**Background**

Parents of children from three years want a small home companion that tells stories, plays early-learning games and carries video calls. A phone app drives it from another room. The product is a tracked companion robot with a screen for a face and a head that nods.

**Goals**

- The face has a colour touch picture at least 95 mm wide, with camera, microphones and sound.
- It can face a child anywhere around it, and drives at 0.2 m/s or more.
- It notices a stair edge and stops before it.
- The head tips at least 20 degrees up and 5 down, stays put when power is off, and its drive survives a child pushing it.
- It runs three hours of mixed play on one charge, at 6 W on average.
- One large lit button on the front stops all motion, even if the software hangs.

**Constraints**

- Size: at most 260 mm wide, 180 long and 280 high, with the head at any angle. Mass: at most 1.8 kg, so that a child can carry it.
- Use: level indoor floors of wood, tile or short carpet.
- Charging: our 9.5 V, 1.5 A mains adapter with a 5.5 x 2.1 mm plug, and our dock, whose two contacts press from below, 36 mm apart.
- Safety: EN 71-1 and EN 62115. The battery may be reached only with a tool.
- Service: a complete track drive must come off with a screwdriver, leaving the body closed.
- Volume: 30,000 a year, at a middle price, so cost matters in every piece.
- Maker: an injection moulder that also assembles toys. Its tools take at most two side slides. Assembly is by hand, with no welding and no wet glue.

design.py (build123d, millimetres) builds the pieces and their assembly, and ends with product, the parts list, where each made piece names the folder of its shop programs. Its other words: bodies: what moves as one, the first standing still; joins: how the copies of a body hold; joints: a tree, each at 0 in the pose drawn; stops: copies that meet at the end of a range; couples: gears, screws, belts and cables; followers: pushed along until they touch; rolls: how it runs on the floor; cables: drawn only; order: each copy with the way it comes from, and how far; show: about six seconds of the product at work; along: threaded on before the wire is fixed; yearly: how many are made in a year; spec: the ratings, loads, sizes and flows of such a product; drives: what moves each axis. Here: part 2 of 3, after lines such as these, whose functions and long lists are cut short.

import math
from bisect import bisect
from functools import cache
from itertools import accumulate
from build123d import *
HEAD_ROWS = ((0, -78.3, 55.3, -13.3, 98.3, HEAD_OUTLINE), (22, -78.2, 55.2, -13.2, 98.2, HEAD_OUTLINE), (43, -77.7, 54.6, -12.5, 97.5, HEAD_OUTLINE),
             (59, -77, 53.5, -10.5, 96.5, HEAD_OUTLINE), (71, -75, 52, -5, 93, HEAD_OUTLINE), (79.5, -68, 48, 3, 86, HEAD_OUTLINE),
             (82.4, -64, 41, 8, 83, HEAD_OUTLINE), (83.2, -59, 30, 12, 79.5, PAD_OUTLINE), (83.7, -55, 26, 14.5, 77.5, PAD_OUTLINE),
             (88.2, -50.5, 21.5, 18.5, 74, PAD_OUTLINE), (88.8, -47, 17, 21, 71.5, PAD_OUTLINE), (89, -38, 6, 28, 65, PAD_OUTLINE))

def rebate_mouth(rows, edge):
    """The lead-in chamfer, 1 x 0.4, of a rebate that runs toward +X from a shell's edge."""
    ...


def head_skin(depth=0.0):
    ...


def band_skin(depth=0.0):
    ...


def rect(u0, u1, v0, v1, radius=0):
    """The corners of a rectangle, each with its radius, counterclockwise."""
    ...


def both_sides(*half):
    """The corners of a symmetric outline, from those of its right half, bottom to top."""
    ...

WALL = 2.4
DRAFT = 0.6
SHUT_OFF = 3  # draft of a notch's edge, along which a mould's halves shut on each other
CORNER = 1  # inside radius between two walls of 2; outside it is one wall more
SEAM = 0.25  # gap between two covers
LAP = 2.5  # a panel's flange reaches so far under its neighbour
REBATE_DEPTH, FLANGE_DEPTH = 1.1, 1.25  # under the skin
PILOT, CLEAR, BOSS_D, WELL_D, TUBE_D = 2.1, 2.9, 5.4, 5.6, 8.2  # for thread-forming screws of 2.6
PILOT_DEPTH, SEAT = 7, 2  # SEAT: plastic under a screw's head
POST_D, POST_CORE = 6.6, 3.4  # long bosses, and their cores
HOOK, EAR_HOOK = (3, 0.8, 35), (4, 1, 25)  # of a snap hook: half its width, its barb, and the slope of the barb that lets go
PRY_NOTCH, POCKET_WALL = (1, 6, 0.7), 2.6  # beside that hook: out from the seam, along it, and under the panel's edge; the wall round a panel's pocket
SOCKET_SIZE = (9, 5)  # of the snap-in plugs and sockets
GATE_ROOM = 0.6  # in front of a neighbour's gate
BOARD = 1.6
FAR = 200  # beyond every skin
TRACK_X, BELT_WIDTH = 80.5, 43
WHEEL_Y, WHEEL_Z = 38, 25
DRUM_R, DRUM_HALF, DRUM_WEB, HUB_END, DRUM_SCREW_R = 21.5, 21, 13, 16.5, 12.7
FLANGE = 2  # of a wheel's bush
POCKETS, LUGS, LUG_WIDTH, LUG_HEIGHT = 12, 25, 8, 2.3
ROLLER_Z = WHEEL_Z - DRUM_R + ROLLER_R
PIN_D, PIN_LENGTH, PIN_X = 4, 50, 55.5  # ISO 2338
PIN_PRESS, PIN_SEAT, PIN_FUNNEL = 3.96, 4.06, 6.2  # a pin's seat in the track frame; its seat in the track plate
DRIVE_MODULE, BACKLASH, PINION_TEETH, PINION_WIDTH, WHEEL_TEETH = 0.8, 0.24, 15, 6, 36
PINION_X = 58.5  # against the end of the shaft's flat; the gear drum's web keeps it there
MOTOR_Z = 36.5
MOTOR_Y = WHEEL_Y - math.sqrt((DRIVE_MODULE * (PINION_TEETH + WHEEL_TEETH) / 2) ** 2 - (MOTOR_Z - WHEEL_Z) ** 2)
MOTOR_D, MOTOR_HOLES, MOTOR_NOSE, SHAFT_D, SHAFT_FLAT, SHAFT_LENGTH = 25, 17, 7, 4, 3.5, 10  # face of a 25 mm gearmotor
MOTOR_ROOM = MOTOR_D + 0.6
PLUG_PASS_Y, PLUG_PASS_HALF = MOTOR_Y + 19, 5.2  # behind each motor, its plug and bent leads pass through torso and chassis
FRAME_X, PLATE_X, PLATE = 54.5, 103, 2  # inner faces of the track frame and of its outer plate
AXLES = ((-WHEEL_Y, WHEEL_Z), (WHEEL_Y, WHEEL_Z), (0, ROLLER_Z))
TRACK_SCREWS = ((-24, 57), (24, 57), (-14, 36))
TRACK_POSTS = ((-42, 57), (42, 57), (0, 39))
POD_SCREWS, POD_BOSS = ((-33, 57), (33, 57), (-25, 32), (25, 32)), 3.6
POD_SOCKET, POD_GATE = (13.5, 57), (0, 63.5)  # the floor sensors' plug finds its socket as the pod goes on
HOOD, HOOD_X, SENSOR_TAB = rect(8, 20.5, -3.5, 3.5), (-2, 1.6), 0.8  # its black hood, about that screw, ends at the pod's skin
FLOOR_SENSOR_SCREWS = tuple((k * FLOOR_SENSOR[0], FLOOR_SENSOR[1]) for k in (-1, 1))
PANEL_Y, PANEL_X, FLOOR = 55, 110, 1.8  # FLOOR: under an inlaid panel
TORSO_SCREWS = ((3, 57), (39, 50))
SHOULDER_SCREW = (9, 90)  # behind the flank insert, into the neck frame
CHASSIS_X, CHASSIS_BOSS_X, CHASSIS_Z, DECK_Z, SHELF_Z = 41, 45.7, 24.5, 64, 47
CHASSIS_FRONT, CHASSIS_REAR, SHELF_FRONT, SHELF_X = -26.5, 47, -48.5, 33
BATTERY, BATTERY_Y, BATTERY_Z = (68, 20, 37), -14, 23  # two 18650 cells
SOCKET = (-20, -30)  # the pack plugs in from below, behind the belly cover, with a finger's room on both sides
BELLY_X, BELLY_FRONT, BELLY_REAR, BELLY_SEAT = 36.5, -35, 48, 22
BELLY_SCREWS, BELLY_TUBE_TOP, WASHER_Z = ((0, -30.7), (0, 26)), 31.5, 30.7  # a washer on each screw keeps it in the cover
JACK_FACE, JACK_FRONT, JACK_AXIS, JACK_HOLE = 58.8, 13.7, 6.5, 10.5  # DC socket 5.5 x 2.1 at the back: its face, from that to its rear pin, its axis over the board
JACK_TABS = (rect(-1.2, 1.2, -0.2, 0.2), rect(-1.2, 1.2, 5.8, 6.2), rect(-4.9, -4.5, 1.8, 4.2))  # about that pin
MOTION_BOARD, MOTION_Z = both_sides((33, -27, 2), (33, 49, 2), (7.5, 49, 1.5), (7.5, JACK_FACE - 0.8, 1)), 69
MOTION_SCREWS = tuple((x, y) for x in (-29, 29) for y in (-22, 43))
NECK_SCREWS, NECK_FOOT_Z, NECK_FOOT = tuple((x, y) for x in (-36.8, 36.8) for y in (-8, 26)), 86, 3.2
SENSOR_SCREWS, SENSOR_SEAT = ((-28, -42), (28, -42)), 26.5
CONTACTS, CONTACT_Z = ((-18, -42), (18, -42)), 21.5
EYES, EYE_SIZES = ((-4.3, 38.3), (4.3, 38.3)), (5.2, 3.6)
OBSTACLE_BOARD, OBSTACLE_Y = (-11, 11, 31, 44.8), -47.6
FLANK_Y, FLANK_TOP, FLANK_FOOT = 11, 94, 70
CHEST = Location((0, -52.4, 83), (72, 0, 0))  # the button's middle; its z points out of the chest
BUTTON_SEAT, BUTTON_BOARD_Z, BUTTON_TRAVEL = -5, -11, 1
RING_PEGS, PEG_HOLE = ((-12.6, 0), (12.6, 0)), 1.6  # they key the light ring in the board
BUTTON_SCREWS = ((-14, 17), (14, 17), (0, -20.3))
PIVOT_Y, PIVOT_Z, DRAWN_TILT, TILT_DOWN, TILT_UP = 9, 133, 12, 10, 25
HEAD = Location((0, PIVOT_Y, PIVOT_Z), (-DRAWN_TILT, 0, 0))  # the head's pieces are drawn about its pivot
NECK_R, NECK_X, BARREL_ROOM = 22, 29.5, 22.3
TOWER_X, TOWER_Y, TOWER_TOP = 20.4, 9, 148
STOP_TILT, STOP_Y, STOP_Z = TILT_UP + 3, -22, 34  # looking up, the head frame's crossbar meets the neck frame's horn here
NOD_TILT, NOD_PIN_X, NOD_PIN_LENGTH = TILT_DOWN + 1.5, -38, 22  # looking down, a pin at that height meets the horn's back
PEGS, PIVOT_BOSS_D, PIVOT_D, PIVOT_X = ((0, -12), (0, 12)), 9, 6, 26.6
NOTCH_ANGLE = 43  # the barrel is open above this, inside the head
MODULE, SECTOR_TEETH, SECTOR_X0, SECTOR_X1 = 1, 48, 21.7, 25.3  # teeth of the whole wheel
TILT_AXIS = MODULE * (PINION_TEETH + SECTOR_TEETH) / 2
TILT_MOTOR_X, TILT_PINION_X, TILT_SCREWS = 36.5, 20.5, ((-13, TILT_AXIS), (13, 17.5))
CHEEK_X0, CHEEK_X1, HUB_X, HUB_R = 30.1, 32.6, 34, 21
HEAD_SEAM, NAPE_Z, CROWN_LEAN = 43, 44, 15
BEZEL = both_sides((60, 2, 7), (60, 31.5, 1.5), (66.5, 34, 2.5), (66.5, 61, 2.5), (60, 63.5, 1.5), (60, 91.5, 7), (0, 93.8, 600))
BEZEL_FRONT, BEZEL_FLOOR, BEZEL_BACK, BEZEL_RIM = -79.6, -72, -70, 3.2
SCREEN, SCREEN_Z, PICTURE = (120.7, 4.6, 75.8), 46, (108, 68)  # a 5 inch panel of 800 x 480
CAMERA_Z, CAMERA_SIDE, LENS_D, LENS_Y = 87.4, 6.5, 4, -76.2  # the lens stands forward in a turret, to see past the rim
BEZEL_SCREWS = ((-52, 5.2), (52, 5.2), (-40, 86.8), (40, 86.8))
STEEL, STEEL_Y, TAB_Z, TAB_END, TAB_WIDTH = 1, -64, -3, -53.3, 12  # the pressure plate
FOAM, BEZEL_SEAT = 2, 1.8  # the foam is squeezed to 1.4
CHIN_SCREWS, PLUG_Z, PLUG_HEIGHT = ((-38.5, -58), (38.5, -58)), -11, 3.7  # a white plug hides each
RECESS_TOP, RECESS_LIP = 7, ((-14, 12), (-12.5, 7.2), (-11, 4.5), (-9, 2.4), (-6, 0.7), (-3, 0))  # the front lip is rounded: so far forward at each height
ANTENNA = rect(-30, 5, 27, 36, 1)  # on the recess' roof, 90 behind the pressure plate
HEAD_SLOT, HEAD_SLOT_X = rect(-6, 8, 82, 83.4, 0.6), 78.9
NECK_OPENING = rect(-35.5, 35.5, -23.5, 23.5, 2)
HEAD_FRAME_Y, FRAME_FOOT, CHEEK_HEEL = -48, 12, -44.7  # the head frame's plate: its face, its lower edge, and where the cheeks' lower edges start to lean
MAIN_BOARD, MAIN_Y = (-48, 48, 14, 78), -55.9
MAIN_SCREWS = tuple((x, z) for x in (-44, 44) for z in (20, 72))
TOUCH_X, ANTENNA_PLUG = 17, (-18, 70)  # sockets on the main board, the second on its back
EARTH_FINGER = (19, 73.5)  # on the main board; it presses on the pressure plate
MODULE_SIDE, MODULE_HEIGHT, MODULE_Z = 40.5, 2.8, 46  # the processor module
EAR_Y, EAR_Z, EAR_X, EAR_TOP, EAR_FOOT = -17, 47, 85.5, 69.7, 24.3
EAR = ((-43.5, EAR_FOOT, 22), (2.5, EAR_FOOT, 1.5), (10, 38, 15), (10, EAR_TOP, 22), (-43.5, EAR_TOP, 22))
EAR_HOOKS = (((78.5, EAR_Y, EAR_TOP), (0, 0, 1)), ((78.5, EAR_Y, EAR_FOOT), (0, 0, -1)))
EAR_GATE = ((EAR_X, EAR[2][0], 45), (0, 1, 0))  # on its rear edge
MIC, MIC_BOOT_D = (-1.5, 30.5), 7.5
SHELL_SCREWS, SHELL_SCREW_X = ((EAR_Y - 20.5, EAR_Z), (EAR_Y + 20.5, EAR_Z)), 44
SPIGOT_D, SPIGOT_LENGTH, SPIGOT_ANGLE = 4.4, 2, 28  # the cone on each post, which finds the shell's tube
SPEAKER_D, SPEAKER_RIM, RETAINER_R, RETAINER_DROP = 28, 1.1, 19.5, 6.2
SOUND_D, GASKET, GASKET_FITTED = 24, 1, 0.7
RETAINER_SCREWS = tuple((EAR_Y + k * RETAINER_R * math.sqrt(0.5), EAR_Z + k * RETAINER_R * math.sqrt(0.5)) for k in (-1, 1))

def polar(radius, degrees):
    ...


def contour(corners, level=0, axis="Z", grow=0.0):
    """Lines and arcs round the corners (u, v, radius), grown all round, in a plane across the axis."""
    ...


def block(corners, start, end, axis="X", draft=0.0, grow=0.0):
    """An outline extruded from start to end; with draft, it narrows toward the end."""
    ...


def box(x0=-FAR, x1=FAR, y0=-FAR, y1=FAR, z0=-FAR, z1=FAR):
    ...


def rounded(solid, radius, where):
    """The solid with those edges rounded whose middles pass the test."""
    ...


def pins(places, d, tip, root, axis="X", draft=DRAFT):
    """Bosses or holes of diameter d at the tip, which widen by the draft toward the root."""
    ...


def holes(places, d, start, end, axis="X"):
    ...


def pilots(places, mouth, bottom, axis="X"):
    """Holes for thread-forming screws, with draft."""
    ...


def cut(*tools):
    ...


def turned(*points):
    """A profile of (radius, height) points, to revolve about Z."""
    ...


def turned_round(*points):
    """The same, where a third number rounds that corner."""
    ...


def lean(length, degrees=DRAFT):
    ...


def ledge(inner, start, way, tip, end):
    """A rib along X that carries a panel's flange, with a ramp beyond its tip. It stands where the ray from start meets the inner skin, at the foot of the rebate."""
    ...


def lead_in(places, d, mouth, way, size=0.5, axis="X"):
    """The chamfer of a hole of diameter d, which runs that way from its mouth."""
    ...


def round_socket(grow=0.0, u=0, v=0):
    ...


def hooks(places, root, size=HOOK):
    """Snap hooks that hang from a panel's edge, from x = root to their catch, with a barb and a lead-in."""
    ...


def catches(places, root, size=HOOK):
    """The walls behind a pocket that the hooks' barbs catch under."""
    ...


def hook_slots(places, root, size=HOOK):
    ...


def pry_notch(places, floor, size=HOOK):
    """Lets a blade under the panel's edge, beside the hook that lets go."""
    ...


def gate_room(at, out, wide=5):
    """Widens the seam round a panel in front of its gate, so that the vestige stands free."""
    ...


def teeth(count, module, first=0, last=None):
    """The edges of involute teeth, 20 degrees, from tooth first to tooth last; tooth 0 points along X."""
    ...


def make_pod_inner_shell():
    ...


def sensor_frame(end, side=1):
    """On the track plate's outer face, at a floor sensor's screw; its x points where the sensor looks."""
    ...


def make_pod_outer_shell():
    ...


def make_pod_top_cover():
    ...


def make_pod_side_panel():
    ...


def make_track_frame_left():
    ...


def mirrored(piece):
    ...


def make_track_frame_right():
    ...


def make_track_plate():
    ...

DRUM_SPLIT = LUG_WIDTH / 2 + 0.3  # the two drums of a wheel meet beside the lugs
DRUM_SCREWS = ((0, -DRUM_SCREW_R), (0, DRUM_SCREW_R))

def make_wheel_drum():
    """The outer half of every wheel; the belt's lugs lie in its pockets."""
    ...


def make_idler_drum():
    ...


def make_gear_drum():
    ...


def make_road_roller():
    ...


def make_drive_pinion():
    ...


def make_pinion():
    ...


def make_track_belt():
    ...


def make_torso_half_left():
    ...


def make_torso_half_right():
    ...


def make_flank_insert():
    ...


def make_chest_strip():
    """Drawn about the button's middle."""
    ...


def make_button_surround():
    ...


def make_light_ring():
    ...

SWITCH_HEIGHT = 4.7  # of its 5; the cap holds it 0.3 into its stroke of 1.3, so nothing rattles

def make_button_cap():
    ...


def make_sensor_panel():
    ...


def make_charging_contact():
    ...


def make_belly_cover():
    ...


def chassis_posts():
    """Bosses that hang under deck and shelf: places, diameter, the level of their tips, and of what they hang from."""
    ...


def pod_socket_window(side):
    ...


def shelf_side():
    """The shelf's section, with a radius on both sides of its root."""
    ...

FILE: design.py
def make_chassis():
    plan, inner, sides = rect(-CHASSIS_X, CHASSIS_X, CHASSIS_FRONT, CHASSIS_REAR), CHASSIS_X - 2.2, (*TRACK_SCREWS, *TORSO_SCREWS)
    front, rear, under = BATTERY_Y - BATTERY[1] / 2 - 0.2, BATTERY_Y + BATTERY[1] / 2 + 0.2, DECK_Z - 2
    pack, cradle = BATTERY[0] / 2 + 0.3, MOTOR_ROOM / 2
    with BuildPart() as chassis:
        add([rounded(block(plan, SHELF_Z, DECK_Z, "Z", DRAFT), CORNER + 2, lambda p: p.Z > under and p.Y < CHASSIS_REAR - 1), block(plan, SHELF_Z, CHASSIS_Z, "Z", DRAFT)])
        add(block(both_sides((SHELF_X, SHELF_FRONT, 3), (SHELF_X, CHASSIS_FRONT + 1, 0)), SHELF_Z - 3, SHELF_Z + 1, "Z") & block(shelf_side(), -FAR, FAR))
        cut(block(((36, CHASSIS_Z - 1, 0), (55, CHASSIS_Z - 1, 0), (55, 40, 0)), -FAR, FAR))
        room = lambda y0, y1: rounded(block(rect(-inner, inner, y0, y1), under, 0, "Z", -DRAFT), CORNER, lambda p: p.Z > 1)
        cut(room(front, BATTERY_Y - 1), room(BATTERY_Y + 1, rear), room(rear + 2.3, 70))  # the battery's bay on both sides of its ribs, and the motors' bay
        cut(room(front, rear) & block(both_sides((inner + 1, 0, 0), (inner + 1, 28, 0), (pack + lean(22), 42, 0), (pack, DECK_Z + 1, 0)), -FAR, FAR, "Y"))  # the ribs' ramps lead the pack to the middle
        cut(block(rect(-inner, inner, front, rear, CORNER), CHASSIS_Z + 1.4, CHASSIS_Z, "Z", -30, 0.2))
        cut(block(rect(MOTOR_Y - cradle, MOTOR_Y + cradle, 0, MOTOR_Z + cradle, cradle - 0.1), -FAR, FAR))  # cradles of the motors
        cut(block(rect(MOTOR_Y, PLUG_PASS_Y, 0, MOTOR_Z + PLUG_PASS_HALF, 1), -FAR, FAR))  # and room for their plugs, open below for the mould
        for places, d, tip, top in chassis_posts():
            add(pins(places, d, tip, top - 1, "Z"))
            cut(*pilots(places, tip, tip + PILOT_DEPTH, "Z"), *pins(places, POST_CORE, tip + PILOT_DEPTH, top, "Z"))
        add(pins(MOTION_SCREWS, BOSS_D, MOTION_Z, DECK_Z - 1, "Z") + pins(NECK_SCREWS, POST_D - 0.2, NECK_FOOT_Z, under + 0.1, "Z"))
        cut(*pilots(MOTION_SCREWS, MOTION_Z, under, "Z"), *pilots(NECK_SCREWS, NECK_FOOT_Z, NECK_FOOT_Z - PILOT_DEPTH, "Z"))
        cut(*pins(NECK_SCREWS, POST_CORE, NECK_FOOT_Z - PILOT_DEPTH, under - CORNER, "Z"))
        for k in (-1, 1):
            add(pins(sides, BOSS_D, k * CHASSIS_BOSS_X, k * (CHASSIS_X - 1)))
            cut(*pilots(sides, k * CHASSIS_BOSS_X, k * (inner - 0.5)), pod_socket_window(k))
        cut(block(round_socket(0.1, *SOCKET), SHELF_Z - 3, SHELF_Z + 1, "Z"), block(rect(-BELLY_X, 6, CHASSIS_FRONT - 0.1, front + 1.5), SHELF_Z - 3.5, 0, "Z", -DRAFT))  # the battery's socket, and room for lead and fingers
        cut(*(block(rect(x - 6, x + 6, -41, -34, 2), SHELF_Z - 3, SHELF_Z + 1, "Z") for x in (-14, 14)))  # ways of the sensor leads
    return chassis.part


BATTERY_PAD, PAD = rect(-30, 30, BATTERY_Y - 5, BATTERY_Y + 5, 2), 3  # squeezed to 2


def make_battery_pad():
    with BuildPart() as pad:
        with BuildSketch():
            add(Face(contour(BATTERY_PAD)))
        extrude(amount=PAD)
    return pad.part


# ---------------------------------------------------------------- neck
def tower_room(grow=0.0):
    return block(rect(-TOWER_X + WALL, TOWER_X - WALL, PIVOT_Y - TOWER_Y + WALL, PIVOT_Y + TOWER_Y - WALL, 1), NECK_FOOT_Z, TOWER_TOP, "Z", DRAFT, grow)


def horn_side():
    """The outline of the horn. Its front slopes as the crossbar does when they meet."""
    low, high = ((Pos(0, PIVOT_Y, PIVOT_Z) * Rot(-STOP_TILT, 0, 0) * Pos(0, STOP_Y, STOP_Z + k * 5)).position for k in (-1, 1))
    half = TOWER_Y - lean(TOWER_TOP - NECK_FOOT_Z)
    return ((PIVOT_Y - half, TOWER_TOP, 0), (PIVOT_Y + half, TOWER_TOP, 0), (high.Y + 4, high.Z, 0), (high.Y, high.Z, 0), (low.Y, low.Z, 0))


def horn():
    """The tower's right wall, carried on up between the head's two stops."""
    top, outer = horn_side()[2][1], lean(TOWER_TOP - NECK_FOOT_Z) - TOWER_X
    more, inner = lean(top - TOWER_TOP), outer + WALL
    return block(horn_side(), -FAR, FAR) & block(((outer, TOWER_TOP, 0), (inner, TOWER_TOP, 0), (inner - more, top, 0), (outer + more, top, 0)), -FAR, FAR, "Y")


def nod_pin():
    """Where the pin stands in the head, which touches the horn's back at the end of the nod."""
    foot, top = ((Rot(-NOD_TILT, 0, 0) * Pos(0, y - PIVOT_Y, z - PIVOT_Z)).position for y, z, _ in horn_side()[1:3])
    slope = (top.Y - foot.Y) / (top.Z - foot.Z)
    return foot.Y + slope * (STOP_Z - foot.Z) + PIN_D / 2 * math.hypot(1, slope), STOP_Z


def make_neck_frame():
    top, pivot, pegs = NECK_FOOT_Z + NECK_FOOT, [(PIVOT_Y, PIVOT_Z)], [(PIVOT_Y + y, PIVOT_Z + z) for y, z in PEGS]
    with BuildPart() as frame:
        add(block(rect(-CHASSIS_X, CHASSIS_X, PIVOT_Y - 22, PIVOT_Y + 22, 4), NECK_FOOT_Z, top, "Z"))
        walls = block(rect(-FAR, FAR, PIVOT_Y - TOWER_Y, PIVOT_Y + TOWER_Y), NECK_FOOT_Z, TOWER_TOP, "Z", DRAFT)
        add(walls & block(both_sides((CHASSIS_X - 1, top, 0), (TOWER_X - lean(16), NECK_FOOT_Z + 16, 0), (TOWER_X - lean(TOWER_TOP - NECK_FOOT_Z), TOWER_TOP, 0)), -FAR, FAR, "Y"))
        cut(tower_room())
        add(horn())
        for k in (-1, 1):
            cut(block(rect(*sorted((k * (TOWER_X + 0.1), k * 60)), PIVOT_Y - 6.3, PIVOT_Y + 6.3), NECK_FOOT_Z, NECK_FOOT_Z + 17, "Z", -DRAFT))  # between the gussets
            root = k * (TOWER_X - 1.5)
            add(pins(pivot, PIVOT_BOSS_D - 0.2, k * NECK_X, root) + pins(pegs, BOSS_D - 0.1, k * SECTOR_X1 - 0.3 * (k > 0), root) + pins(pegs, 6.4, k * SECTOR_X0, root))
            add(pins([SHOULDER_SCREW], BOSS_D, k * PIVOT_X, root))
            cut(*holes(pivot, PIVOT_D + 0.04, k * PIVOT_X, k * FAR), *pilots([*pivot, *pegs, SHOULDER_SCREW], k * PIVOT_X, k * (TOWER_X - 4)))
        cut(*holes(NECK_SCREWS, CLEAR, NECK_FOOT_Z, top, "Z"))
    return frame.part


def make_sector_gear():
    """About the tilt axis; its teeth run out beyond both of the head's stops."""
    first, last, tip = 7, 15, MODULE * (SECTOR_TEETH / 2 + 1)
    with BuildPart() as sector:
        with BuildSketch():
            row = teeth(SECTOR_TEETH, MODULE, first, last)
            ends = sorted((row @ 0, row @ 1), key=lambda p: p.X)
            add(Face(Wire([*row.edges(), Edge.make_line(ends[0], (0, 0, 0)), Edge.make_line((0, 0, 0), ends[1])])))
            for a, b in ((first, first - 0.8), (last + 0.8, last)):
                Polygon((0, 0), *(polar(tip, k * 360 / SECTOR_TEETH) for k in (b, a)), align=None)
            SlotCenterToCenter(2 * PEGS[1][1], 11, rotation=90)
            Circle(8)
            Circle(PIVOT_BOSS_D / 2 + 0.02, mode=Mode.SUBTRACT)
            with Locations(*PEGS):
                Circle(BOSS_D / 2 + 0.1, mode=Mode.SUBTRACT)
        extrude(amount=SECTOR_X1 - SECTOR_X0)
    return sector.part


def neck_notches():
    """Openings for the sector and the harness above, and for the neck frame below."""
    fan = both_sides(*((*polar(r, NOTCH_ANGLE), 0) for r in (12, 60)))
    return [block(fan, SECTOR_X1 + 0.7, 0, "Z", -SHUT_OFF), block(rect(-9.4, 9.4, -40, -14), TOWER_X + 0.6, 0, "Z", -SHUT_OFF)]


def make_neck_cover():
    """About the tilt axis, z along it."""
    with BuildPart() as cover:
        revolve(turned_round((NECK_R - 2, 0.1), (NECK_R, 0.1), (NECK_R - lean(NECK_X), NECK_X), (PIVOT_BOSS_D / 2 + 0.1, NECK_X), (PIVOT_BOSS_D / 2 + 0.1, NECK_X - 2),
                             (NECK_R - 2 - lean(NECK_X), NECK_X - 2, CORNER)), Axis.Z)
        fillet(cover.edges().filter_by(GeomType.CIRCLE).group_by(Axis.Z)[-1].sort_by(SortBy.RADIUS)[-1], 0.6)
        cut(*neck_notches())
        add(holes(PEGS, TUBE_D, SECTOR_X1, NECK_X - 1, "Z"))
        cut(*holes(PEGS, WELL_D, SECTOR_X1 + 1.8, NECK_X, "Z"), *holes(PEGS, CLEAR, 0, NECK_X, "Z"))
    return cover.part


PIVOT_LENGTH, COLLAR_D, COLLAR, PIVOT_BORE, PIVOT_CHAMFER = HUB_X + 1.25 - PIVOT_X, 9.5, 1.4, 2.8, 0.4
JOURNAL_D = PIVOT_D - 0.04


def make_pivot():
    with BuildPart() as pivot:
        with BuildSketch(Plane.XY.offset(PIVOT_LENGTH)):
            Circle(COLLAR_D / 2)
        extrude(amount=COLLAR)
        with BuildSketch():
            Circle(JOURNAL_D / 2)
        extrude(amount=PIVOT_LENGTH)
        chamfer(pivot.edges().sort_by(Axis.Z)[0], PIVOT_CHAMFER)
        Hole(PIVOT_BORE / 2)
    return pivot.part


# ---------------------------------------------------------------- head
def bezel_window():
    return block(BEZEL, BEZEL_BACK + SEAM, -100, "Y", grow=SEAM)


def rail():
    """The runner under each side of the head, beside the neck's recess."""
    steps = ((HEAD_SEAM - 2, -59, 17, -16.6), (HEAD_SEAM + 4, -58.5, 16.5, -16.3), (HEAD_SEAM + 6.5, -56, 14, -13), (HEAD_SEAM + 11, -52, 8, -9.5))
    return Solid.make_loft([contour(((y0 + 3, z, 5), (y1 - 3, z, 5), (y1 + 6, 0, 0), (y0 - 6, 0, 0)), x, "X") for x, y0, y1, z in steps], ruled=True)


def rail_groove():
    return block(rect(-54, 12, -14.9, -12.2, 1), HEAD_SEAM - 1, HEAD_SEAM + LAP + GATE_ROOM)


@cache
def make_head_shell_left():
    floor, lap = EAR_X - FLOOR, HEAD_SEAM + LAP + GATE_ROOM
    ledges = [ledge(head_skin(WALL), (lap, y, z), (0, *polar(1, angle)), HEAD_SEAM, EAR_X) for y, z, angle in ((-52, 50, 90), (-30, 50, 90), (-7, 50, 90), (15, 50, 90), (0, 66, 0), (0, 30, 0))]
    rim, mouth = HEAD_SEAM + SEAM / 2, SHELL_SCREW_X - SPIGOT_LENGTH + 0.2
    tubes = pins(SHELL_SCREWS, TUBE_D, mouth, EAR_X)
    ribs = [block(rect(y - 0.6, y + 0.6, 0, FAR), EAR_X - 1, EAR_X + 1.4) - block(EAR, 0, FAR, grow=0.05) for y in (EAR_Y - 8, EAR_Y + 8)]  # they keep the ear from sliding in its seam
    with BuildPart() as shell:
        add(head_skin() + rail())
        cut(box(x1=rim) - [*ledges, *tubes])
        room = head_skin(WALL) + (head_skin(REBATE_DEPTH) & box(HEAD_SEAM - 1, lap))
        room -= [block(EAR, floor, 95, draft=-1, grow=POCKET_WALL), *catches(EAR_HOOKS, EAR_X, EAR_HOOK), *ledges, *tubes,
                 *pins(RETAINER_SCREWS, BOSS_D, floor - RETAINER_DROP, EAR_X), *pins([MIC], MIC_BOOT_D + 2.4, floor - 3, EAR_X)]
        cut(room)
        cut(rebate_mouth(HEAD_ROWS, rim) - head_skin(WALL))
        cut(bezel_window(), rail_groove(), block(HEAD_SLOT, HEAD_SLOT_X, FAR / 2))
        cut(block(EAR, EAR_X, 95, draft=-1, grow=SEAM) - ribs, *hook_slots(EAR_HOOKS, EAR_X + 1, EAR_HOOK), pry_notch(EAR_HOOKS, EAR_X, EAR_HOOK), gate_room(*EAR_GATE))  # pocket of the ear
        cut(*pins(SHELL_SCREWS, SPIGOT_D + 0.2, SHELL_SCREW_X, mouth, draft=SPIGOT_ANGLE))
        cut(*pins(SHELL_SCREWS, WELL_D, SHELL_SCREW_X + SEAT, 90), *holes(SHELL_SCREWS, CLEAR, HEAD_SEAM, 90))
        cut(*pilots(RETAINER_SCREWS, floor - RETAINER_DROP, floor - RETAINER_DROP + PILOT_DEPTH), *holes([(EAR_Y, EAR_Z)], SOUND_D, floor - 1, 90))
        cut(*holes([MIC], MIC_BOOT_D - 0.2, floor - 4, floor), *holes([MIC], 2.6, floor - 1, 90))
    return shell.part


def make_head_shell_right():
    return mirrored(make_head_shell_left())


def band(zone):
    """The part of the head's middle band that lies in the zone, with its two flanges; still solid."""
    half = HEAD_SEAM - SEAM / 2
    return (band_skin() & (zone & box(-half, half))) + (band_skin(FLANGE_DEPTH) & (zone & box(-HEAD_SEAM - LAP, HEAD_SEAM + LAP)))


def make_crown_panel():
    """Drawn leaning forward, so that it leaves its mould along Z."""
    with BuildPart() as crown:
        add(Rot(CROWN_LEAN, 0, 0) * band(box(z0=NAPE_Z + SEAM / 2) - bezel_window()))
        cut(Rot(CROWN_LEAN, 0, 0) * band_skin(WALL))
    return crown.part


def recess(grow=0.0):
    """The room under the head that the neck rolls in."""
    outline = lambda ahead: both_sides((0, -57.4 - ahead, 75), (40.5, -41 - 0.7 * ahead, 12), (40.5, 70, 0))
    less = lambda z: grow - (z - RECESS_LIP[0][0]) * math.tan(math.radians(1))
    lip, start = Solid.make_loft([contour(outline(ahead), z, "Z", less(z)) for z, ahead in RECESS_LIP]), RECESS_LIP[-1][0]
    return lip + rounded(block(outline(0), start, RECESS_TOP + grow, "Z", 1, less(start)), CORNER + grow, lambda p: p.Z > RECESS_TOP - 1 and p.Y < 60)


def make_chin_panel():
    with BuildPart() as chin:
        add(band(box(z1=NAPE_Z - SEAM / 2) - bezel_window()))
        room = band_skin(WALL) - recess(2)
        foot = room.faces().sort_by(SortBy.AREA)[-1].inner_wires()[0]  # of the recess' wall
        cut(room.fillet(CORNER, foot.edges()) - pins(CHIN_SCREWS, TUBE_D, TAB_Z, -20, "Z"))
        cut(recess(), block(NECK_OPENING, 0, 20, "Z"))
        cut(*pins(CHIN_SCREWS, WELL_D, TAB_Z - SEAT, -20, "Z"), *holes(CHIN_SCREWS, CLEAR, -20, 0, "Z"))
        cut(*holes([(0, 0)], COLLAR_D + 1.5, -HEAD_SEAM, HEAD_SEAM))  # the pivots go in here
    return chin.part


def make_screw_plug():
    """z = 0 is its face, which has a dimple for the awl that pulls it; it is hollow behind."""
    r = WELL_D / 2 + 0.1
    with BuildPart() as plug:
        revolve(turned((0, 0.4), (0.6, 0.4), (0.8, 0), (r, 0), (r - 0.04, PLUG_HEIGHT - 0.6), (r - 0.35, PLUG_HEIGHT), (r - 1.15, PLUG_HEIGHT), (r - 1.2, 1.4), (0, 1.4)), Axis.Z)
    return plug.part


def make_bezel():
    wide, thick, high = SCREEN
    with BuildPart() as bezel:
        add(block(BEZEL, BEZEL_BACK, BEZEL_FRONT, "Y", 1))
        cut(block(BEZEL, BEZEL_FRONT, BEZEL_FLOOR, "Y", 6, -BEZEL_RIM))
        fillet(bezel.faces().sort_by(Axis.Y)[0].edges(), 1)
        cut(block(rect(-PICTURE[0] / 2, PICTURE[0] / 2, SCREEN_Z - PICTURE[1] / 2, SCREEN_Z + PICTURE[1] / 2, 0.5), BEZEL_BACK, BEZEL_FLOOR, "Y", -20, 0.3))
        add(pins([(0, CAMERA_Z)], LENS_D + 2.6, LENS_Y - 0.2, BEZEL_FLOOR, "Y", 3))
        cut(*pins([(0, CAMERA_Z)], LENS_D + 0.1, LENS_Y - 0.2, BEZEL_BACK, "Y"))
        add(pins(BEZEL_SCREWS, BOSS_D - 0.2, STEEL_Y, BEZEL_BACK - 1, "Y"))
        add([block(rect(k * (wide / 2 + 0.9) - 0.7, k * (wide / 2 + 0.9) + 0.7, 38, 57), BEZEL_BACK, BEZEL_BACK + 2.5, "Y") for k in (-1, 1)])  # these locate the screen
        add([block(rect(k * (CAMERA_SIDE / 2 + 0.7) - 0.6, k * (CAMERA_SIDE / 2 + 0.7) + 0.6, CAMERA_Z - 3, CAMERA_Z + 3), BEZEL_BACK, BEZEL_BACK + 2.5, "Y") for k in (-1, 1)])
        cut(*pilots(BEZEL_SCREWS, STEEL_Y, BEZEL_BACK - 0.3, "Y"))
    return bezel.part


# The pressure plate and its foam lie in their own XY: x across, y up, z toward the screen.
PLATE_EDGE = both_sides((58, 0, 2), (58, 81, 3), (46, 90.5, 3))
PLATE_WINDOWS = (rect(-50, -26, 20, 72, 3), rect(26, 50, 20, 72, 3), rect(-11, TOUCH_X + 5, 12.5, 15.5, 1.4))
TAB_CORNER, TAB_ROOT, NUT_HOLE = 1.5, 0.8, 4.2  # the hole takes a clinch nut M2.5
FOAM_EDGE = both_sides((57, 8.6, 2), (57, 83.4, 2), (5, 83.4, 1), (5, 90, 1))
FOAM_WINDOW = rect(-52, 52, 12.4, 79, 2)


def make_pressure_plate():
    with BuildPart() as plate:
        with BuildSketch():
            add(Face(contour(PLATE_EDGE)))
            add([Face(contour(window)) for window in PLATE_WINDOWS], mode=Mode.SUBTRACT)
            with Locations(*BEZEL_SCREWS):
                Circle(CLEAR / 2, mode=Mode.SUBTRACT)
        extrude(amount=STEEL)
        end = STEEL_Y + STEEL - TAB_END
        tab = ((0, 0, 0), (0, STEEL, 0), (TAB_Z, STEEL, 2 * STEEL), (TAB_Z, end, 0), (TAB_Z + STEEL, end, 0), (TAB_Z + STEEL, 0, STEEL))
        add([block(tab, x - TAB_WIDTH / 2, x + TAB_WIDTH / 2) for x, _ in CHIN_SCREWS])
        fillet(plate.edges().filter_by(Axis.Y).group_by(Axis.Z)[0], TAB_CORNER)
        fillet([e for e in plate.edges().filter_by(Axis.Z) if abs(e.center().Y) < 0.01 and abs(e.center().X) < 50], TAB_ROOT)
        cut(*holes([(x, STEEL_Y + STEEL - y) for x, y in CHIN_SCREWS], NUT_HOLE, TAB_Z - 1, 0, "Y"))
    return plate.part


def make_screen_foam():
    with BuildPart() as foam:
        with BuildSketch():
            add(Face(contour(FOAM_EDGE)))
            add(Face(contour(FOAM_WINDOW)), mode=Mode.SUBTRACT)
        extrude(amount=FOAM)
    return foam.part


def between_cheeks(grow=0.0):
    """The room between the head frame's cheeks, which opens toward the back."""
    return block(both_sides((CHEEK_X0 - lean(60) + grow, -60, 0), (CHEEK_X0 + lean(60) + grow, 60, 0)), -FAR, FAR, "Z")


def make_head_frame():
    back, steel = HEAD_FRAME_Y + 2, STEEL_Y + STEEL
    cheek = ((back - 1, FRAME_FOOT, 0), (CHEEK_HEEL, FRAME_FOOT, 0), (-HUB_R, FRAME_FOOT - lean(-HUB_R - CHEEK_HEEL, SHUT_OFF), 2), (-HUB_R, -HUB_R, HUB_R - 0.1), (HUB_R, -HUB_R, HUB_R - 0.1), (HUB_R, 54, 12), (back - 1, 54, 0))
    with BuildPart() as frame:
        add(block(cheek, -CHEEK_X1, CHEEK_X1) - between_cheeks())
        add(block(both_sides((44, FRAME_FOOT, 2), (46.5, -0.3, 3), (57.5, -0.3, 4), (57.5, 11, 3), (49, 17, 3), (49, 78, 3), (44.5, 92, 4)), HEAD_FRAME_Y, back, "Y")
            & block(both_sides((60, -60, 0), (60, back - lean(60 - CHEEK_X0), 0), (CHEEK_X0, back, 0)), -FAR, FAR, "Z"))  # its wings have draft for the slides
        add([block(rect(-CHEEK_X0 - 1, CHEEK_X0 + 1, STOP_Z - 1.3, STOP_Z + 1.3), back, STOP_Y, "Y", DRAFT),
             block(rect(0.5 - TOWER_X, 3.1 - TOWER_X, STOP_Z - 4, STOP_Z + 4), back, STOP_Y, "Y", DRAFT)])  # crossbar, with a pad for the horn
        roots = [e for e in frame.edges() if abs(e.center().Y - back) < 0.1 and abs(e.center().X) < CHEEK_X1 + 0.1 and FRAME_FOOT + 1 < e.center().Z < 53]
        fillet(roots + [e for e in frame.edges() if abs(e.center().Y - (back + STOP_Y) / 2) < 0.1 and abs(e.center().Z - STOP_Z) < 2], CORNER)  # at the plate, and along the crossbar
        add(pins(BEZEL_SCREWS, TUBE_D, steel, HEAD_FRAME_Y, "Y") + pins(MAIN_SCREWS, BOSS_D, MAIN_Y, HEAD_FRAME_Y, "Y"))
        cut(*pins(BEZEL_SCREWS, WELL_D, steel + BEZEL_SEAT, back, "Y"), *holes(BEZEL_SCREWS, CLEAR, steel, back, "Y"), *pilots(MAIN_SCREWS, MAIN_Y, HEAD_FRAME_Y, "Y"))
        cut(block(rect(-23, 23, STOP_Z + 6, 76, 5), HEAD_FRAME_Y, back, "Y"))
        for k in (-1, 1):
            add(Solid.make_cone(HUB_R - 0.5, HUB_R - 6, HUB_X - CHEEK_X1, Plane((k * CHEEK_X1, 0, 0), z_dir=(k, 0, 0))))  # hubs
            shoulder = k * (SHELL_SCREW_X - SPIGOT_LENGTH)
            add(pins(SHELL_SCREWS, POST_D, shoulder, k * CHEEK_X1) + pins(SHELL_SCREWS, SPIGOT_D, k * SHELL_SCREW_X, shoulder, draft=SPIGOT_ANGLE))
            cut(*pilots(SHELL_SCREWS, k * SHELL_SCREW_X, k * CHEEK_X1))
        add(pins(TILT_SCREWS, BOSS_D, TILT_MOTOR_X, CHEEK_X1) + pins([(0, TILT_AXIS)], 11.4, TILT_MOTOR_X, CHEEK_X1))
        add(pins([nod_pin()], 8, NOD_PIN_X, -CHEEK_X1))
        cut(*holes([nod_pin()], PIN_PRESS, NOD_PIN_X, 1 - CHEEK_X0), *lead_in([nod_pin()], PIN_PRESS, NOD_PIN_X, 1, 0.3))
        cut(*holes([(0, 0)], 7.95, -HUB_X, HUB_X), *pilots(TILT_SCREWS, TILT_MOTOR_X, CHEEK_X0 - 1), *holes([(0, TILT_AXIS)], 8.1, 0, FAR))
    return frame.part


def ear_dome(depth=0.0):
    """The ear's round form: a cone, a ring and a domed middle."""
    profile = turned((0, 80), (33, 80), (33, 87 - depth), (16.8 - depth / 3, 93.9 - depth), (14.3 + depth / 2, 93.7 - depth), (13 + depth / 2, 91.4 - depth),
                     (9, 92.1 - depth), (4.5, 92.5 - depth), (0, 92.6 - depth))
    return Location((0, EAR_Y, EAR_Z), (0, 90, 0)) * Solid.revolve(profile, 360, Axis.Z)


@cache
def make_ear_left():
    with BuildPart() as ear:
        add(ear_dome() & block(EAR, EAR_X, 95, draft=1))
        cut((ear_dome(1.7) & block(EAR, EAR_X - 1, 95, draft=1, grow=-1.4)) - pins([MIC], 4.8, EAR_X, 95))
        slot = Solid.revolve(turned((11.3, 85), (12.6, 85), (12.6, 95), (11.3, 95)), 70, Axis.Z)
        cut(*(Location((0, EAR_Y, EAR_Z), (0, 90, 0)) * Rot(0, 0, 10 + 90 * k) * slot for k in range(4)))  # sound slots round the dome
        cut(*holes([MIC], 1.9, EAR_X, 95))
        add(hooks(EAR_HOOKS, EAR_X + 1, EAR_HOOK))
    return ear.part


def make_ear_right():
    return mirrored(make_ear_left())


def make_speaker_gasket():
    with BuildPart() as gasket:
        with BuildSketch():
            Circle(SPEAKER_D / 2)
            Circle(SOUND_D / 2, mode=Mode.SUBTRACT)
        extrude(amount=GASKET)
    return gasket.part

def make_speaker_retainer():
    """z = 0 is the wall that the speaker's gasket lies on."""
    r, foot, rim = SPEAKER_D / 2, -RETAINER_DROP - SEAT, -GASKET_FITTED - SPEAKER_RIM
    with BuildPart() as retainer:
        with BuildSketch(Plane.XY.offset(foot)):
            SlotCenterToCenter(2 * RETAINER_R, 7)
        extrude(amount=SEAT)
        cut(*holes([(0, 0)], 2 * r, foot, 0, "Z"), *holes([(-RETAINER_R, 0), (RETAINER_R, 0)], CLEAR, foot, 0, "Z"))
        revolve(turned((r - 1.2, foot), (r + 1.5, foot), (r + 1.4, -0.3), (r + 0.2, -0.3), (r + 0.15, rim), (r - 1.1, rim)), Axis.Z)
    return retainer.part


BUTTON_BOARD = both_sides((5, -24, 2), (15, -12, 3), (18, 21, 3))
BUTTON_BOARD_PLUG, OBSTACLE_BOARD_PLUG = (0, 17), (0, 34.2)


def bare_board(corners, screws=(), pegs=()):
    with BuildPart() as board:
        with BuildSketch():
            add(Face(contour(corners)))
            for places, d in ((screws, CLEAR), (pegs, PEG_HOLE)):
                if places:
                    with Locations(*places):
                        Circle(d / 2, mode=Mode.SUBTRACT)
        extrude(amount=BOARD)
    return board.part


def make_motion_board():
    with BuildPart() as board:
        add(bare_board(MOTION_BOARD, MOTION_SCREWS))
        cut(*(Pos(0, JACK_FACE - JACK_FRONT) * block(tab, 0, BOARD, "Z", grow=0.3) for tab in JACK_TABS))
    return board.part


def make_main_board():
    return bare_board(rect(*MAIN_BOARD, 2), MAIN_SCREWS)


def make_button_board():
    return bare_board(BUTTON_BOARD, BUTTON_SCREWS, RING_PEGS)


def make_obstacle_board():
    return bare_board(rect(*OBSTACLE_BOARD))


# ---------------------------------------------------------------- bought parts
def tapping_screw(length):
    with BuildPart() as screw:
        revolve(turned((0, -length), (0.25, -length), (1.3, 2.08 - length), (1.3, 0), (2.45, 0), (2.45, 1.25), (1.65, 2.16), (0, 2.16)), Axis.Z)
        with Locations((0, 0, 2.16)):
            Box(2.6, 0.6, 2, mode=Mode.SUBTRACT)
            Box(0.6, 2.6, 2, mode=Mode.SUBTRACT)
    return screw.part


def make_chin_screw():
    with BuildPart() as screw:
        revolve(turned((0, -5), (0.95, -5), (1.25, -4.7), (1.25, 0), (2.5, 0), (2.5, 0.94), (1.45, 2.1), (0, 2.1)), Axis.Z)
        with Locations((0, 0, 2.1)):
            Box(2.5, 0.6, 2, mode=Mode.SUBTRACT)
            Box(0.6, 2.5, 2, mode=Mode.SUBTRACT)
    return screw.part


def make_motor_screw():
    with BuildPart() as screw:
        revolve(turned((0, -6), (1.15, -6), (1.5, -5.64), (1.5, 0), (2.85, 0), (2.85, 0.25), (2.6, 0.66), (1.3, 1.65), (0, 1.65)), Axis.Z)
        with BuildSketch(Plane.XY.offset(0.6)):
            RegularPolygon(1, 6, major_radius=False)
        extrude(amount=2, mode=Mode.SUBTRACT)
    return screw.part


def round_part(*profile):
    with BuildPart() as part:
        revolve(turned(*profile), Axis.Z)
    return part.part


def parallel_pin(length):
    r = PIN_D / 2
    return round_part((0, 0), (r - 0.4, 0), (r, 0.4), (r, length - 0.4), (r - 0.4, length), (0, length))


def make_wheel_pin():
    return parallel_pin(PIN_LENGTH)


def make_stop_pin():
    return parallel_pin(NOD_PIN_LENGTH)


def make_retaining_washer():
    return round_part((1.28, 0), (2.35, 0), (2.35, 0.5), (1.28, 0.5))


def make_wheel_bush():
    return round_part((2.02, -2), (3.8, -2), (4, -1.8), (4, 0), (6, 0), (6, FLANGE), (2.02, FLANGE))


def make_pivot_bush():
    return round_part((3.02, -3), (3.7, -3), (4, -2.5), (4, 0), (6, 0), (6, 1), (3.02, 1))


def make_clinch_nut():
    return round_part((1.25, -0.9), (2.1, -0.9), (2.1, 0), (3.15, 0), (3.15, 1.5), (1.25, 1.5))


def make_speaker():
    r = SPEAKER_D / 2
    return round_part((0, -5), (6.75, -5), (6.75, -3.1), (11.2, -3.1), (11.7, -SPEAKER_RIM), (r, -SPEAKER_RIM), (r, 0), (r - 2, 0), (r - 2, -0.5), (5, -1.8), (0, -0.7))


def make_microphone():
    r = MIC_BOOT_D / 2
    return round_part((0, -3.6), (r - 0.3, -3.6), (r, -3.2), (r, -0.3), (r - 0.3, 0), (1, 0), (1, -0.7), (0, -0.7))


def make_infrared_diode():
    return round_part((0, 0), (1.9, 0), (1.9, 1), (1.5, 1), (1.5, 3.7), (1.3, 4.45), (0.75, 5), (0, 5.16))


MOTOR_LENGTH, ENCODER_Z = 48, -44  # gearbox 21, motor 19, encoder 8
MOTOR_PLUG_ROOM, MOTOR_PLUG_Z = rect(7, 15, -4.6, 4.6), (ENCODER_Z - 0.5, ENCODER_Z - 3.2)  # JST ZH, 6 ways


def make_track_motor():
    """The face lies on z = 0, the shaft points to +z. The socket on the encoder's board opens toward +x, and stays inside the gearbox's diameter."""
    r = MOTOR_D / 2
    with BuildPart() as motor:
        revolve(turned((0, -MOTOR_LENGTH), (5, -MOTOR_LENGTH), (5, ENCODER_Z), (r - 0.1, ENCODER_Z), (r - 0.1, ENCODER_Z + BOARD), (3, ENCODER_Z + BOARD), (3, -40), (r - 0.3, -40), (r - 0.3, -21), (r, -21), (r, 0),
                       (MOTOR_NOSE / 2, 0), (MOTOR_NOSE / 2, 2.5), (SHAFT_D / 2 + 0.03, 2.5), (SHAFT_D / 2 + 0.03, -6), (0, -6)), Axis.Z)
        add(block(rect(5.4, 11.2, -5.25, 5.25), ENCODER_Z, ENCODER_Z - 3.7, "Z"))
        cut(*holes([(-MOTOR_HOLES / 2, 0), (MOTOR_HOLES / 2, 0)], 3, -5, 0, "Z"), block(MOTOR_PLUG_ROOM, *MOTOR_PLUG_Z, "Z"))
    return motor.part


def make_motor_plug():
    with BuildPart() as plug:
        add(block(MOTOR_PLUG_ROOM, *MOTOR_PLUG_Z, "Z", grow=0.01))
    return plug.part


def d_shaft(inside, length, flat):
    with BuildPart() as shaft:
        revolve(turned((0, -inside), (SHAFT_D / 2, -inside), (SHAFT_D / 2, length - 0.3), (SHAFT_D / 2 - 0.3, length), (0, length)), Axis.Z)
        cut(box(x0=SHAFT_FLAT - SHAFT_D / 2, z0=flat))
    return shaft.part


def make_track_motor_shaft():
    return d_shaft(5.9, SHAFT_LENGTH, PINION_X - FRAME_X)


def make_tilt_motor():
    """In the head's coordinates: worm gearbox with two ears and a nose, the motor's can behind it, the potentiometer on its back."""
    x, axis = TILT_MOTOR_X, [(0, TILT_AXIS)]
    with BuildPart() as motor:
        add(block(rect(-9, 19, TILT_AXIS - 10, TILT_AXIS + 10, 3), x, x + 14))
        (y0, z0), (y1, z1) = TILT_SCREWS
        add([block(rect(y0 - 3.5, 0, z0 - 3.5, z0 + 3.5, 3), x, x + SEAT), block(rect(y1 - 3.5, y1 + 3.5, z1 - 3.5, TILT_AXIS, 3), x, x + SEAT)])
        add(holes([(x + 8, TILT_AXIS)], 15.5, 18, 40, "Y") + holes(axis, 8, CHEEK_X0 + 0.4, x) + holes(axis, 12, x + 14, x + 17))
        cut(*holes(TILT_SCREWS, CLEAR, x, x + SEAT), *holes(axis, SHAFT_D + 0.06, 0, x + 6))
    return motor.part


def make_tilt_motor_shaft():
    return d_shaft(5.9, TILT_MOTOR_X - TILT_PINION_X + 2, TILT_MOTOR_X - TILT_PINION_X - PINION_WIDTH)


def make_pinion_clip():
    grip = SHAFT_D / 2 - 0.02
    return round_part((grip, 1), (3.6, 0), (5.75, 0), (5.75, 0.3), (3.7, 0.3), (grip, 1.3))


def make_earth_finger():
    """A strip bent to a Z, drawn at its free height of 6; the pressure plate holds it at 5.5."""
    with BuildPart() as finger:
        with BuildSketch(Plane.XZ):
            with BuildLine():
                FilletPolyline((2.5, 0.08), (-3.5, 0.08), (3.2, 4.2), (-0.8, 6.08), (-2, 5.2), radius=0.7)
            trace(line_width=0.16)
        extrude(amount=1.25, both=True)
    return finger.part


def make_battery():
    long, thick, high = BATTERY
    with BuildPart() as pack:
        add(block(rect(-thick / 2, thick / 2, 0, high, 7), -long / 2, long / 2))
    return pack.part


def snap_housing(ahead, behind, panel, cavity=0):
    """z = 0 is the panel's face: a flange lies on it, and two wings snap behind it."""
    half, thick = (size / 2 for size in SOCKET_SIZE)
    with BuildPart() as housing:
        add([block(round_socket(), -behind, ahead, "Z"), block(rect(-half - 1.5, half + 1.5, -thick, thick), 0, 1.2, "Z")])
        add(block(both_sides((half, -panel - 4, 0), (half + 0.7, -panel - 0.05, 0)), -1.5, 1.5, "Y"))
        if cavity:
            cut(block(round_socket(-0.7), ahead - cavity, ahead, "Z"))
    return housing.part


def make_battery_socket():
    return snap_housing(4, 10, 2, 5)


def make_battery_plug():
    with BuildPart() as plug:
        add(block(round_socket(-0.69), -1, 11, "Z"))
    return plug.part


HOUSING_BACK = 7  # of a pod's plug and socket


def make_pod_socket():
    return snap_housing(9, HOUSING_BACK, 2.1, 5.4)


def make_pod_plug():
    with BuildPart() as plug:
        add([snap_housing(1.2, HOUSING_BACK, PLATE), block(round_socket(-0.9), 1.2, 9.5, "Z")])
        chamfer(plug.faces().sort_by(Axis.Z)[-1].edges(), 0.8)
    return plug.part


def make_charging_socket():
    """About its rear pin, on the board; it opens toward +y."""
    axis, mouth = [(0, JACK_AXIS)], JACK_FRONT - 9.5
    with BuildPart() as socket:
        add([block(rect(-4.5, 4.5, 0, 11), JACK_FRONT - 3.5, JACK_FRONT, "Y"), block(both_sides((4.5, 0, 0), (4.5, 10.55, 4.4)), -0.8, JACK_FRONT - 3.5, "Y")])
        cut(*holes(axis, 6.4, mouth, JACK_FRONT, "Y"))
        add([*holes(axis, 2, mouth, JACK_FRONT - 1, "Y"), *(block(tab, -3.5, 3, "Z") for tab in JACK_TABS)])
    return socket.part


def make_antenna():
    with BuildPart() as antenna:
        add(block(ANTENNA, RECESS_TOP + 2, RECESS_TOP + 2.3, "Z"))
    return antenna.part


def make_screen():
    wide, thick, high = SCREEN
    with BuildPart() as screen:
        add(block(rect(-wide / 2, wide / 2, SCREEN_Z - high / 2, SCREEN_Z + high / 2, 1), BEZEL_BACK, BEZEL_BACK + thick, "Y"))
    return screen.part


def make_camera():
    half = CAMERA_SIDE / 2
    with BuildPart() as camera:
        add(block(rect(-half, half, CAMERA_Z - half, CAMERA_Z + half), BEZEL_BACK, BEZEL_BACK + SCREEN[1], "Y"))
        add(holes([(0, CAMERA_Z)], LENS_D, LENS_Y, BEZEL_BACK, "Y"))
    return camera.part


def slab(side, high):
    with BuildPart() as part:
        Box(side, side, high, align=(Align.CENTER, Align.CENTER, Align.MIN))
    return part.part


def make_processor_module():
    return slab(MODULE_SIDE, MODULE_HEIGHT)


def make_thermal_pad():
    return slab(20, 3.5)  # squeezed to 2.7


def make_floor_sensor():
    """About its screw, on the track plate; it looks along +x. Emitter and receiver each lie at the bottom of a black tunnel."""
    start, end = HOOD[0][0], HOOD[1][0]
    with BuildPart() as sensor:
        add([block(rect(-3.5, start + 2, HOOD[0][1], HOOD[2][1], 1), 0, SENSOR_TAB, "Z"), block(HOOD, *HOOD_X, "Z")])
        cut(*holes([(0, 0)], CLEAR, 0, SENSOR_TAB, "Z"), *holes([(y, sum(HOOD_X) / 2) for y in (-1.7, 1.7)], 2.4, end - 5, end))
    return sensor.part


def make_switch_body():
    with BuildPart() as body:
        add(block(rect(-3, 3, -3, 3), 0, 3.3, "Z"))
        add([block(rect(-3.5, 3.5, y - 0.35, y + 0.35), 0, 0.3, "Z") for y in (-2, 2)])
        cut(*holes([(0, 0)], 3.7, 2.2 - BUTTON_TRAVEL, 4, "Z"))
    return body.part


def make_switch_button():
    return round_part((0, 2.2), (1.75, 2.2), (1.75, SWITCH_HEIGHT - 0.15), (1.6, SWITCH_HEIGHT), (0, SWITCH_HEIGHT))


# ---------------------------------------------------------------- assembly
SIDES = (1, -1)  # left, right
HANDS = (Location(), Rot(0, 0, 180))  # pieces that serve on both sides
BUTTON_BOARD_AT = CHEST * Pos(0, 0, BUTTON_BOARD_Z)
POD_SOCKET_X = CHASSIS_X - lean(POD_SOCKET[1] - SOCKET_SIZE[1] / 2 - SHELF_Z)


def on(side, x, y, z, turn=0, inward=False):
    """A place on that side with its z along X, outward or inward; turn: of its x, from +Y toward +Z."""
    return Plane((side * x, y, z), x_dir=(0, *polar(1, turn)), z_dir=(-side if inward else side, 0, 0)).location


def facing(y, x=0, z=0, way=-1):
    """A place with its x along X, whose z points forward (or back)."""
    return Location((x, y, z), (-90 * way, 0, 0))


def meshed(toward, count, turn=0):
    """How a pinion is turned, which stands in that direction from a wheel with a tooth at turn."""
    step = 360 / count
    return toward + 180 - (turn + round((toward - turn) / step) * step - toward) * count / PINION_TEETH + 180 / PINION_TEETH


SPROCKET_TURN = 180 / POCKETS
DRIVE_TURN = meshed(math.degrees(math.atan2(MOTOR_Z - WHEEL_Z, MOTOR_Y - WHEEL_Y)), WHEEL_TEETH, SPROCKET_TURN)
TILT_TURN = meshed(90 - DRAWN_TILT, SECTOR_TEETH) + DRAWN_TILT
WHEELS = tuple((side, y, turn) for y, turn in ((WHEEL_Y, SPROCKET_TURN), (-WHEEL_Y, 0)) for side in SIDES)  # sprockets, then idlers

if __name__ == "__main__":
    screw, long_screw, wheel_drum, gear_drum, pinion, pin = tapping_screw(8), tapping_screw(16), make_wheel_drum(), make_gear_drum(), make_drive_pinion(), make_wheel_pin()
    inner_shell, outer_shell, top_cover, side_panel = make_pod_inner_shell(), make_pod_outer_shell(), make_pod_top_cover(), make_pod_side_panel()
    belt, roller, bush, track_plate, floor_sensor = make_track_belt(), make_road_roller(), make_wheel_bush(), make_track_plate(), make_floor_sensor()
    motor, shaft, motor_screw, chin_screw = make_track_motor(), make_track_motor_shaft(), make_motor_screw(), make_chin_screw()
    flank, contact, diode, neck_cover, pivot = make_flank_insert(), make_charging_contact(), make_infrared_diode(), make_neck_cover(), make_pivot()
    pivot_bush, nut, speaker, retainer, microphone = make_pivot_bush(), make_clinch_nut(), make_speaker(), make_speaker_retainer(), make_microphone()
    idler_drum, gasket, foot_screw, down, wall = make_idler_drum(), make_speaker_gasket(), tapping_screw(10), (180, 0, 0), EAR_X - FLOOR
    pod_socket, pod_plug, motor_plug, washer, screw_plug = make_pod_socket(), make_pod_plug(), make_motor_plug(), make_retaining_washer(), make_screw_plug()
    assembly = Compound(children=[
        Location() * make_chassis(),  # Chassis-1
        Location((0, 0, DECK_Z - 2 - PAD)) * make_battery_pad(),  # Battery pad-1
        Location((0, BATTERY_Y, BATTERY_Z)) * make_battery(),  # Battery pack-1
        Location((*SOCKET, SHELF_Z - 2), down) * make_battery_socket(),  # Battery socket-1
        Location((*SOCKET, SHELF_Z - 2), down) * make_battery_plug(),  # Battery plug-1
        *[on(side, POD_SOCKET_X, *POD_SOCKET) * pod_socket for side in SIDES],  # Pod socket
        Location() * make_belly_cover(),  # Belly cover-1
        *[Location((x, y, BELLY_SEAT), down) * long_screw for x, y in BELLY_SCREWS],  # Belly screw
        *[Location((x, y, WASHER_Z)) * washer for x, y in BELLY_SCREWS],  # Retaining washer
        Location((0, 0, MOTION_Z)) * make_motion_board(),  # Motion board-1
        Location((0, JACK_FACE - JACK_FRONT, MOTION_Z + BOARD)) * make_charging_socket(),  # Charging socket-1
        *[Location((x, y, MOTION_Z + BOARD)) * screw for x, y in MOTION_SCREWS],  # Motion board screw
        Location() * make_sensor_panel(),  # Sensor panel-1
        *[Location((x, y, SENSOR_SEAT), down) * screw for x, y in SENSOR_SCREWS],  # Sensor panel screw
        *[Location((x, y, CONTACT_Z)) * contact for x, y in CONTACTS],  # Charging contact
        facing(OBSTACLE_Y + BOARD) * make_obstacle_board(),  # Obstacle board-1
        facing(OBSTACLE_Y, *EYES[0]) * diode,  # Infrared emitter-1
        facing(OBSTACLE_Y, *EYES[1]) * diode,  # Infrared receiver-1
        Location() * make_torso_half_left(),  # Torso half left-1
        Location() * make_torso_half_right(),  # Torso half right-1
        *[on(side, CHASSIS_BOSS_X + SEAT, y, z) * screw for side in SIDES for y, z in TORSO_SCREWS],  # Torso screw
        *[on(side, PIVOT_X + SEAT, *SHOULDER_SCREW) * screw for side in SIDES],  # Shoulder screw
        *[place * flank for place in (Location(), Location((0, 2 * FLANK_Y, 0), (0, 0, 180)))],  # Flank insert
        CHEST * make_chest_strip(),  # Chest strip-1
        CHEST * make_button_surround(),  # Button surround-1
        CHEST * make_light_ring(),  # Light ring-1
        CHEST * make_button_cap(),  # Button cap-1
        BUTTON_BOARD_AT * Pos(0, 0, -BOARD) * make_button_board(),  # Button board-1
        BUTTON_BOARD_AT * make_switch_body(),  # Tactile switch body-1
        BUTTON_BOARD_AT * make_switch_button(),  # Tactile switch button-1
        *[BUTTON_BOARD_AT * Location((x, y, -BOARD), down) * screw for x, y in BUTTON_SCREWS],  # Button board screw
        Location() * make_neck_frame(),  # Neck frame-1
        *[Location((x, y, NECK_FOOT_Z + NECK_FOOT)) * foot_screw for x, y in NECK_SCREWS],  # Neck frame screw
        on(1, SECTOR_X0, PIVOT_Y, PIVOT_Z) * make_sector_gear(),  # Sector gear-1
        *[on(side, 0, PIVOT_Y, PIVOT_Z, 90 - 90 * side) * neck_cover for side in SIDES],  # Neck cover
        *[on(side, SECTOR_X1 + 1.8, PIVOT_Y + y, PIVOT_Z + z) * screw for side in SIDES for y, z in PEGS],  # Neck cover screw
        *[on(side, PIVOT_X, PIVOT_Y, PIVOT_Z) * pivot for side in SIDES],  # Pivot
        *[on(side, PIVOT_X + PIVOT_LENGTH + COLLAR, PIVOT_Y, PIVOT_Z) * long_screw for side in SIDES],  # Pivot screw
        *[hand * inner_shell for hand in HANDS],  # Pod inner shell
        *[hand * outer_shell for hand in HANDS],  # Pod outer shell
        *[hand * top_cover for hand in HANDS],  # Pod top cover
        *[hand * side_panel for hand in HANDS],  # Pod side panel
        *[on(side, PANEL_X, y, z) * screw for side in SIDES for y, z in POD_SCREWS],  # Pod screw
        Location() * make_track_frame_left(),  # Track frame left-1
        Location() * make_track_frame_right(),  # Track frame right-1
        *[on(side, FRAME_X + PLATE, y, z) * long_screw for side in SIDES for y, z in TRACK_SCREWS],  # Track frame screw
        *[hand * track_plate for hand in HANDS],  # Track plate
        *[on(side, PLATE_X + PLATE, y, z) * screw for side in SIDES for y, z in TRACK_POSTS],  # Track plate screw
        *[sensor_frame(end, side) * floor_sensor for side in SIDES for end in (-1, 1)],  # Floor sensor
        *[on(side, PLATE_X + PLATE + SENSOR_TAB, y, z) * screw for side in SIDES for y, z in FLOOR_SENSOR_SCREWS],  # Floor sensor screw
        *[on(side, FRAME_X, *POD_SOCKET, 0, True) * pod_plug for side in SIDES],  # Pod plug
        *[on(side, FRAME_X, MOTOR_Y, MOTOR_Z) * motor for side in SIDES],  # Track gearmotor
        *[on(side, FRAME_X, MOTOR_Y, MOTOR_Z) * motor_plug for side in SIDES],  # Motor plug
        *[on(side, FRAME_X, MOTOR_Y, MOTOR_Z, DRIVE_TURN) * shaft for side in SIDES],  # Track gearmotor shaft
        *[on(side, FRAME_X + PLATE, MOTOR_Y + k * MOTOR_HOLES / 2, MOTOR_Z) * motor_screw for side in SIDES for k in (-1, 1)],  # Motor screw
        *[on(side, PINION_X, MOTOR_Y, MOTOR_Z, DRIVE_TURN) * pinion for side in SIDES],  # Drive pinion
        *[on(side, PIN_X, y, z) * pin for side in SIDES for y, z in AXLES],  # Wheel pin
        *[on(side, TRACK_X, y, WHEEL_Z, turn, True) * gear_drum for side, y, turn in WHEELS[:2]],  # Gear drum
        *[on(side, TRACK_X, y, WHEEL_Z, turn, True) * idler_drum for side, y, turn in WHEELS[2:]],  # Idler drum
        *[on(side, TRACK_X, y, WHEEL_Z, turn) * wheel_drum for side, y, turn in WHEELS],  # Wheel drum
        *[on(side, TRACK_X, y, WHEEL_Z, 0, inward) * Pos(0, 0, HUB_END) * bush for side, y, _ in WHEELS for inward in (True, False)],  # Wheel bush
        *[on(side, TRACK_X, y, WHEEL_Z, turn) * Pos(*well, SEAT - DRUM_SPLIT) * screw for side, y, turn in WHEELS for well in DRUM_SCREWS],  # Drum screw
        *[on(side, TRACK_X, 0, ROLLER_Z, 0, inward) * roller for side in SIDES for inward in (True, False)],  # Road roller
        *[on(side, TRACK_X, 0, WHEEL_Z) * belt for side in SIDES],  # Track belt
        HEAD * make_head_frame(),  # Head frame-1
        *[HEAD * on(side, HUB_X, 0, 0) * pivot_bush for side in SIDES],  # Pivot bush
        HEAD * on(1, NOD_PIN_X, *nod_pin()) * make_stop_pin(),  # Stop pin-1
        HEAD * make_tilt_motor(),  # Tilt gearmotor-1
        HEAD * on(1, TILT_MOTOR_X, 0, TILT_AXIS, TILT_TURN, True) * make_tilt_motor_shaft(),  # Tilt gearmotor shaft-1
        HEAD * on(1, TILT_PINION_X + PINION_WIDTH, 0, TILT_AXIS, TILT_TURN, True) * make_pinion(),  # Pinion-1
        HEAD * on(1, TILT_PINION_X, 0, TILT_AXIS, TILT_TURN, True) * make_pinion_clip(),  # Pinion clip-1
        *[HEAD * on(1, TILT_MOTOR_X + SEAT, y, z) * screw for y, z in TILT_SCREWS],  # Tilt motor screw
        HEAD * facing(MAIN_Y) * make_main_board(),  # Main board-1
        HEAD * facing(MAIN_Y - BOARD, 0, MODULE_Z) * make_processor_module(),  # Processor module-1
        HEAD * facing(MAIN_Y - BOARD - MODULE_HEIGHT, 0, MODULE_Z) * make_thermal_pad(),  # Thermal pad-1
        HEAD * facing(MAIN_Y - BOARD, *EARTH_FINGER) * make_earth_finger(),  # Earth finger-1
        *[HEAD * facing(MAIN_Y - BOARD, x, z) * screw for x, z in MAIN_SCREWS],  # Main board screw
        HEAD * make_bezel(),  # Bezel-1
        HEAD * make_screen(),  # Screen-1
        HEAD * make_camera(),  # Camera-1
        HEAD * facing(STEEL_Y) * make_screen_foam(),  # Screen foam-1
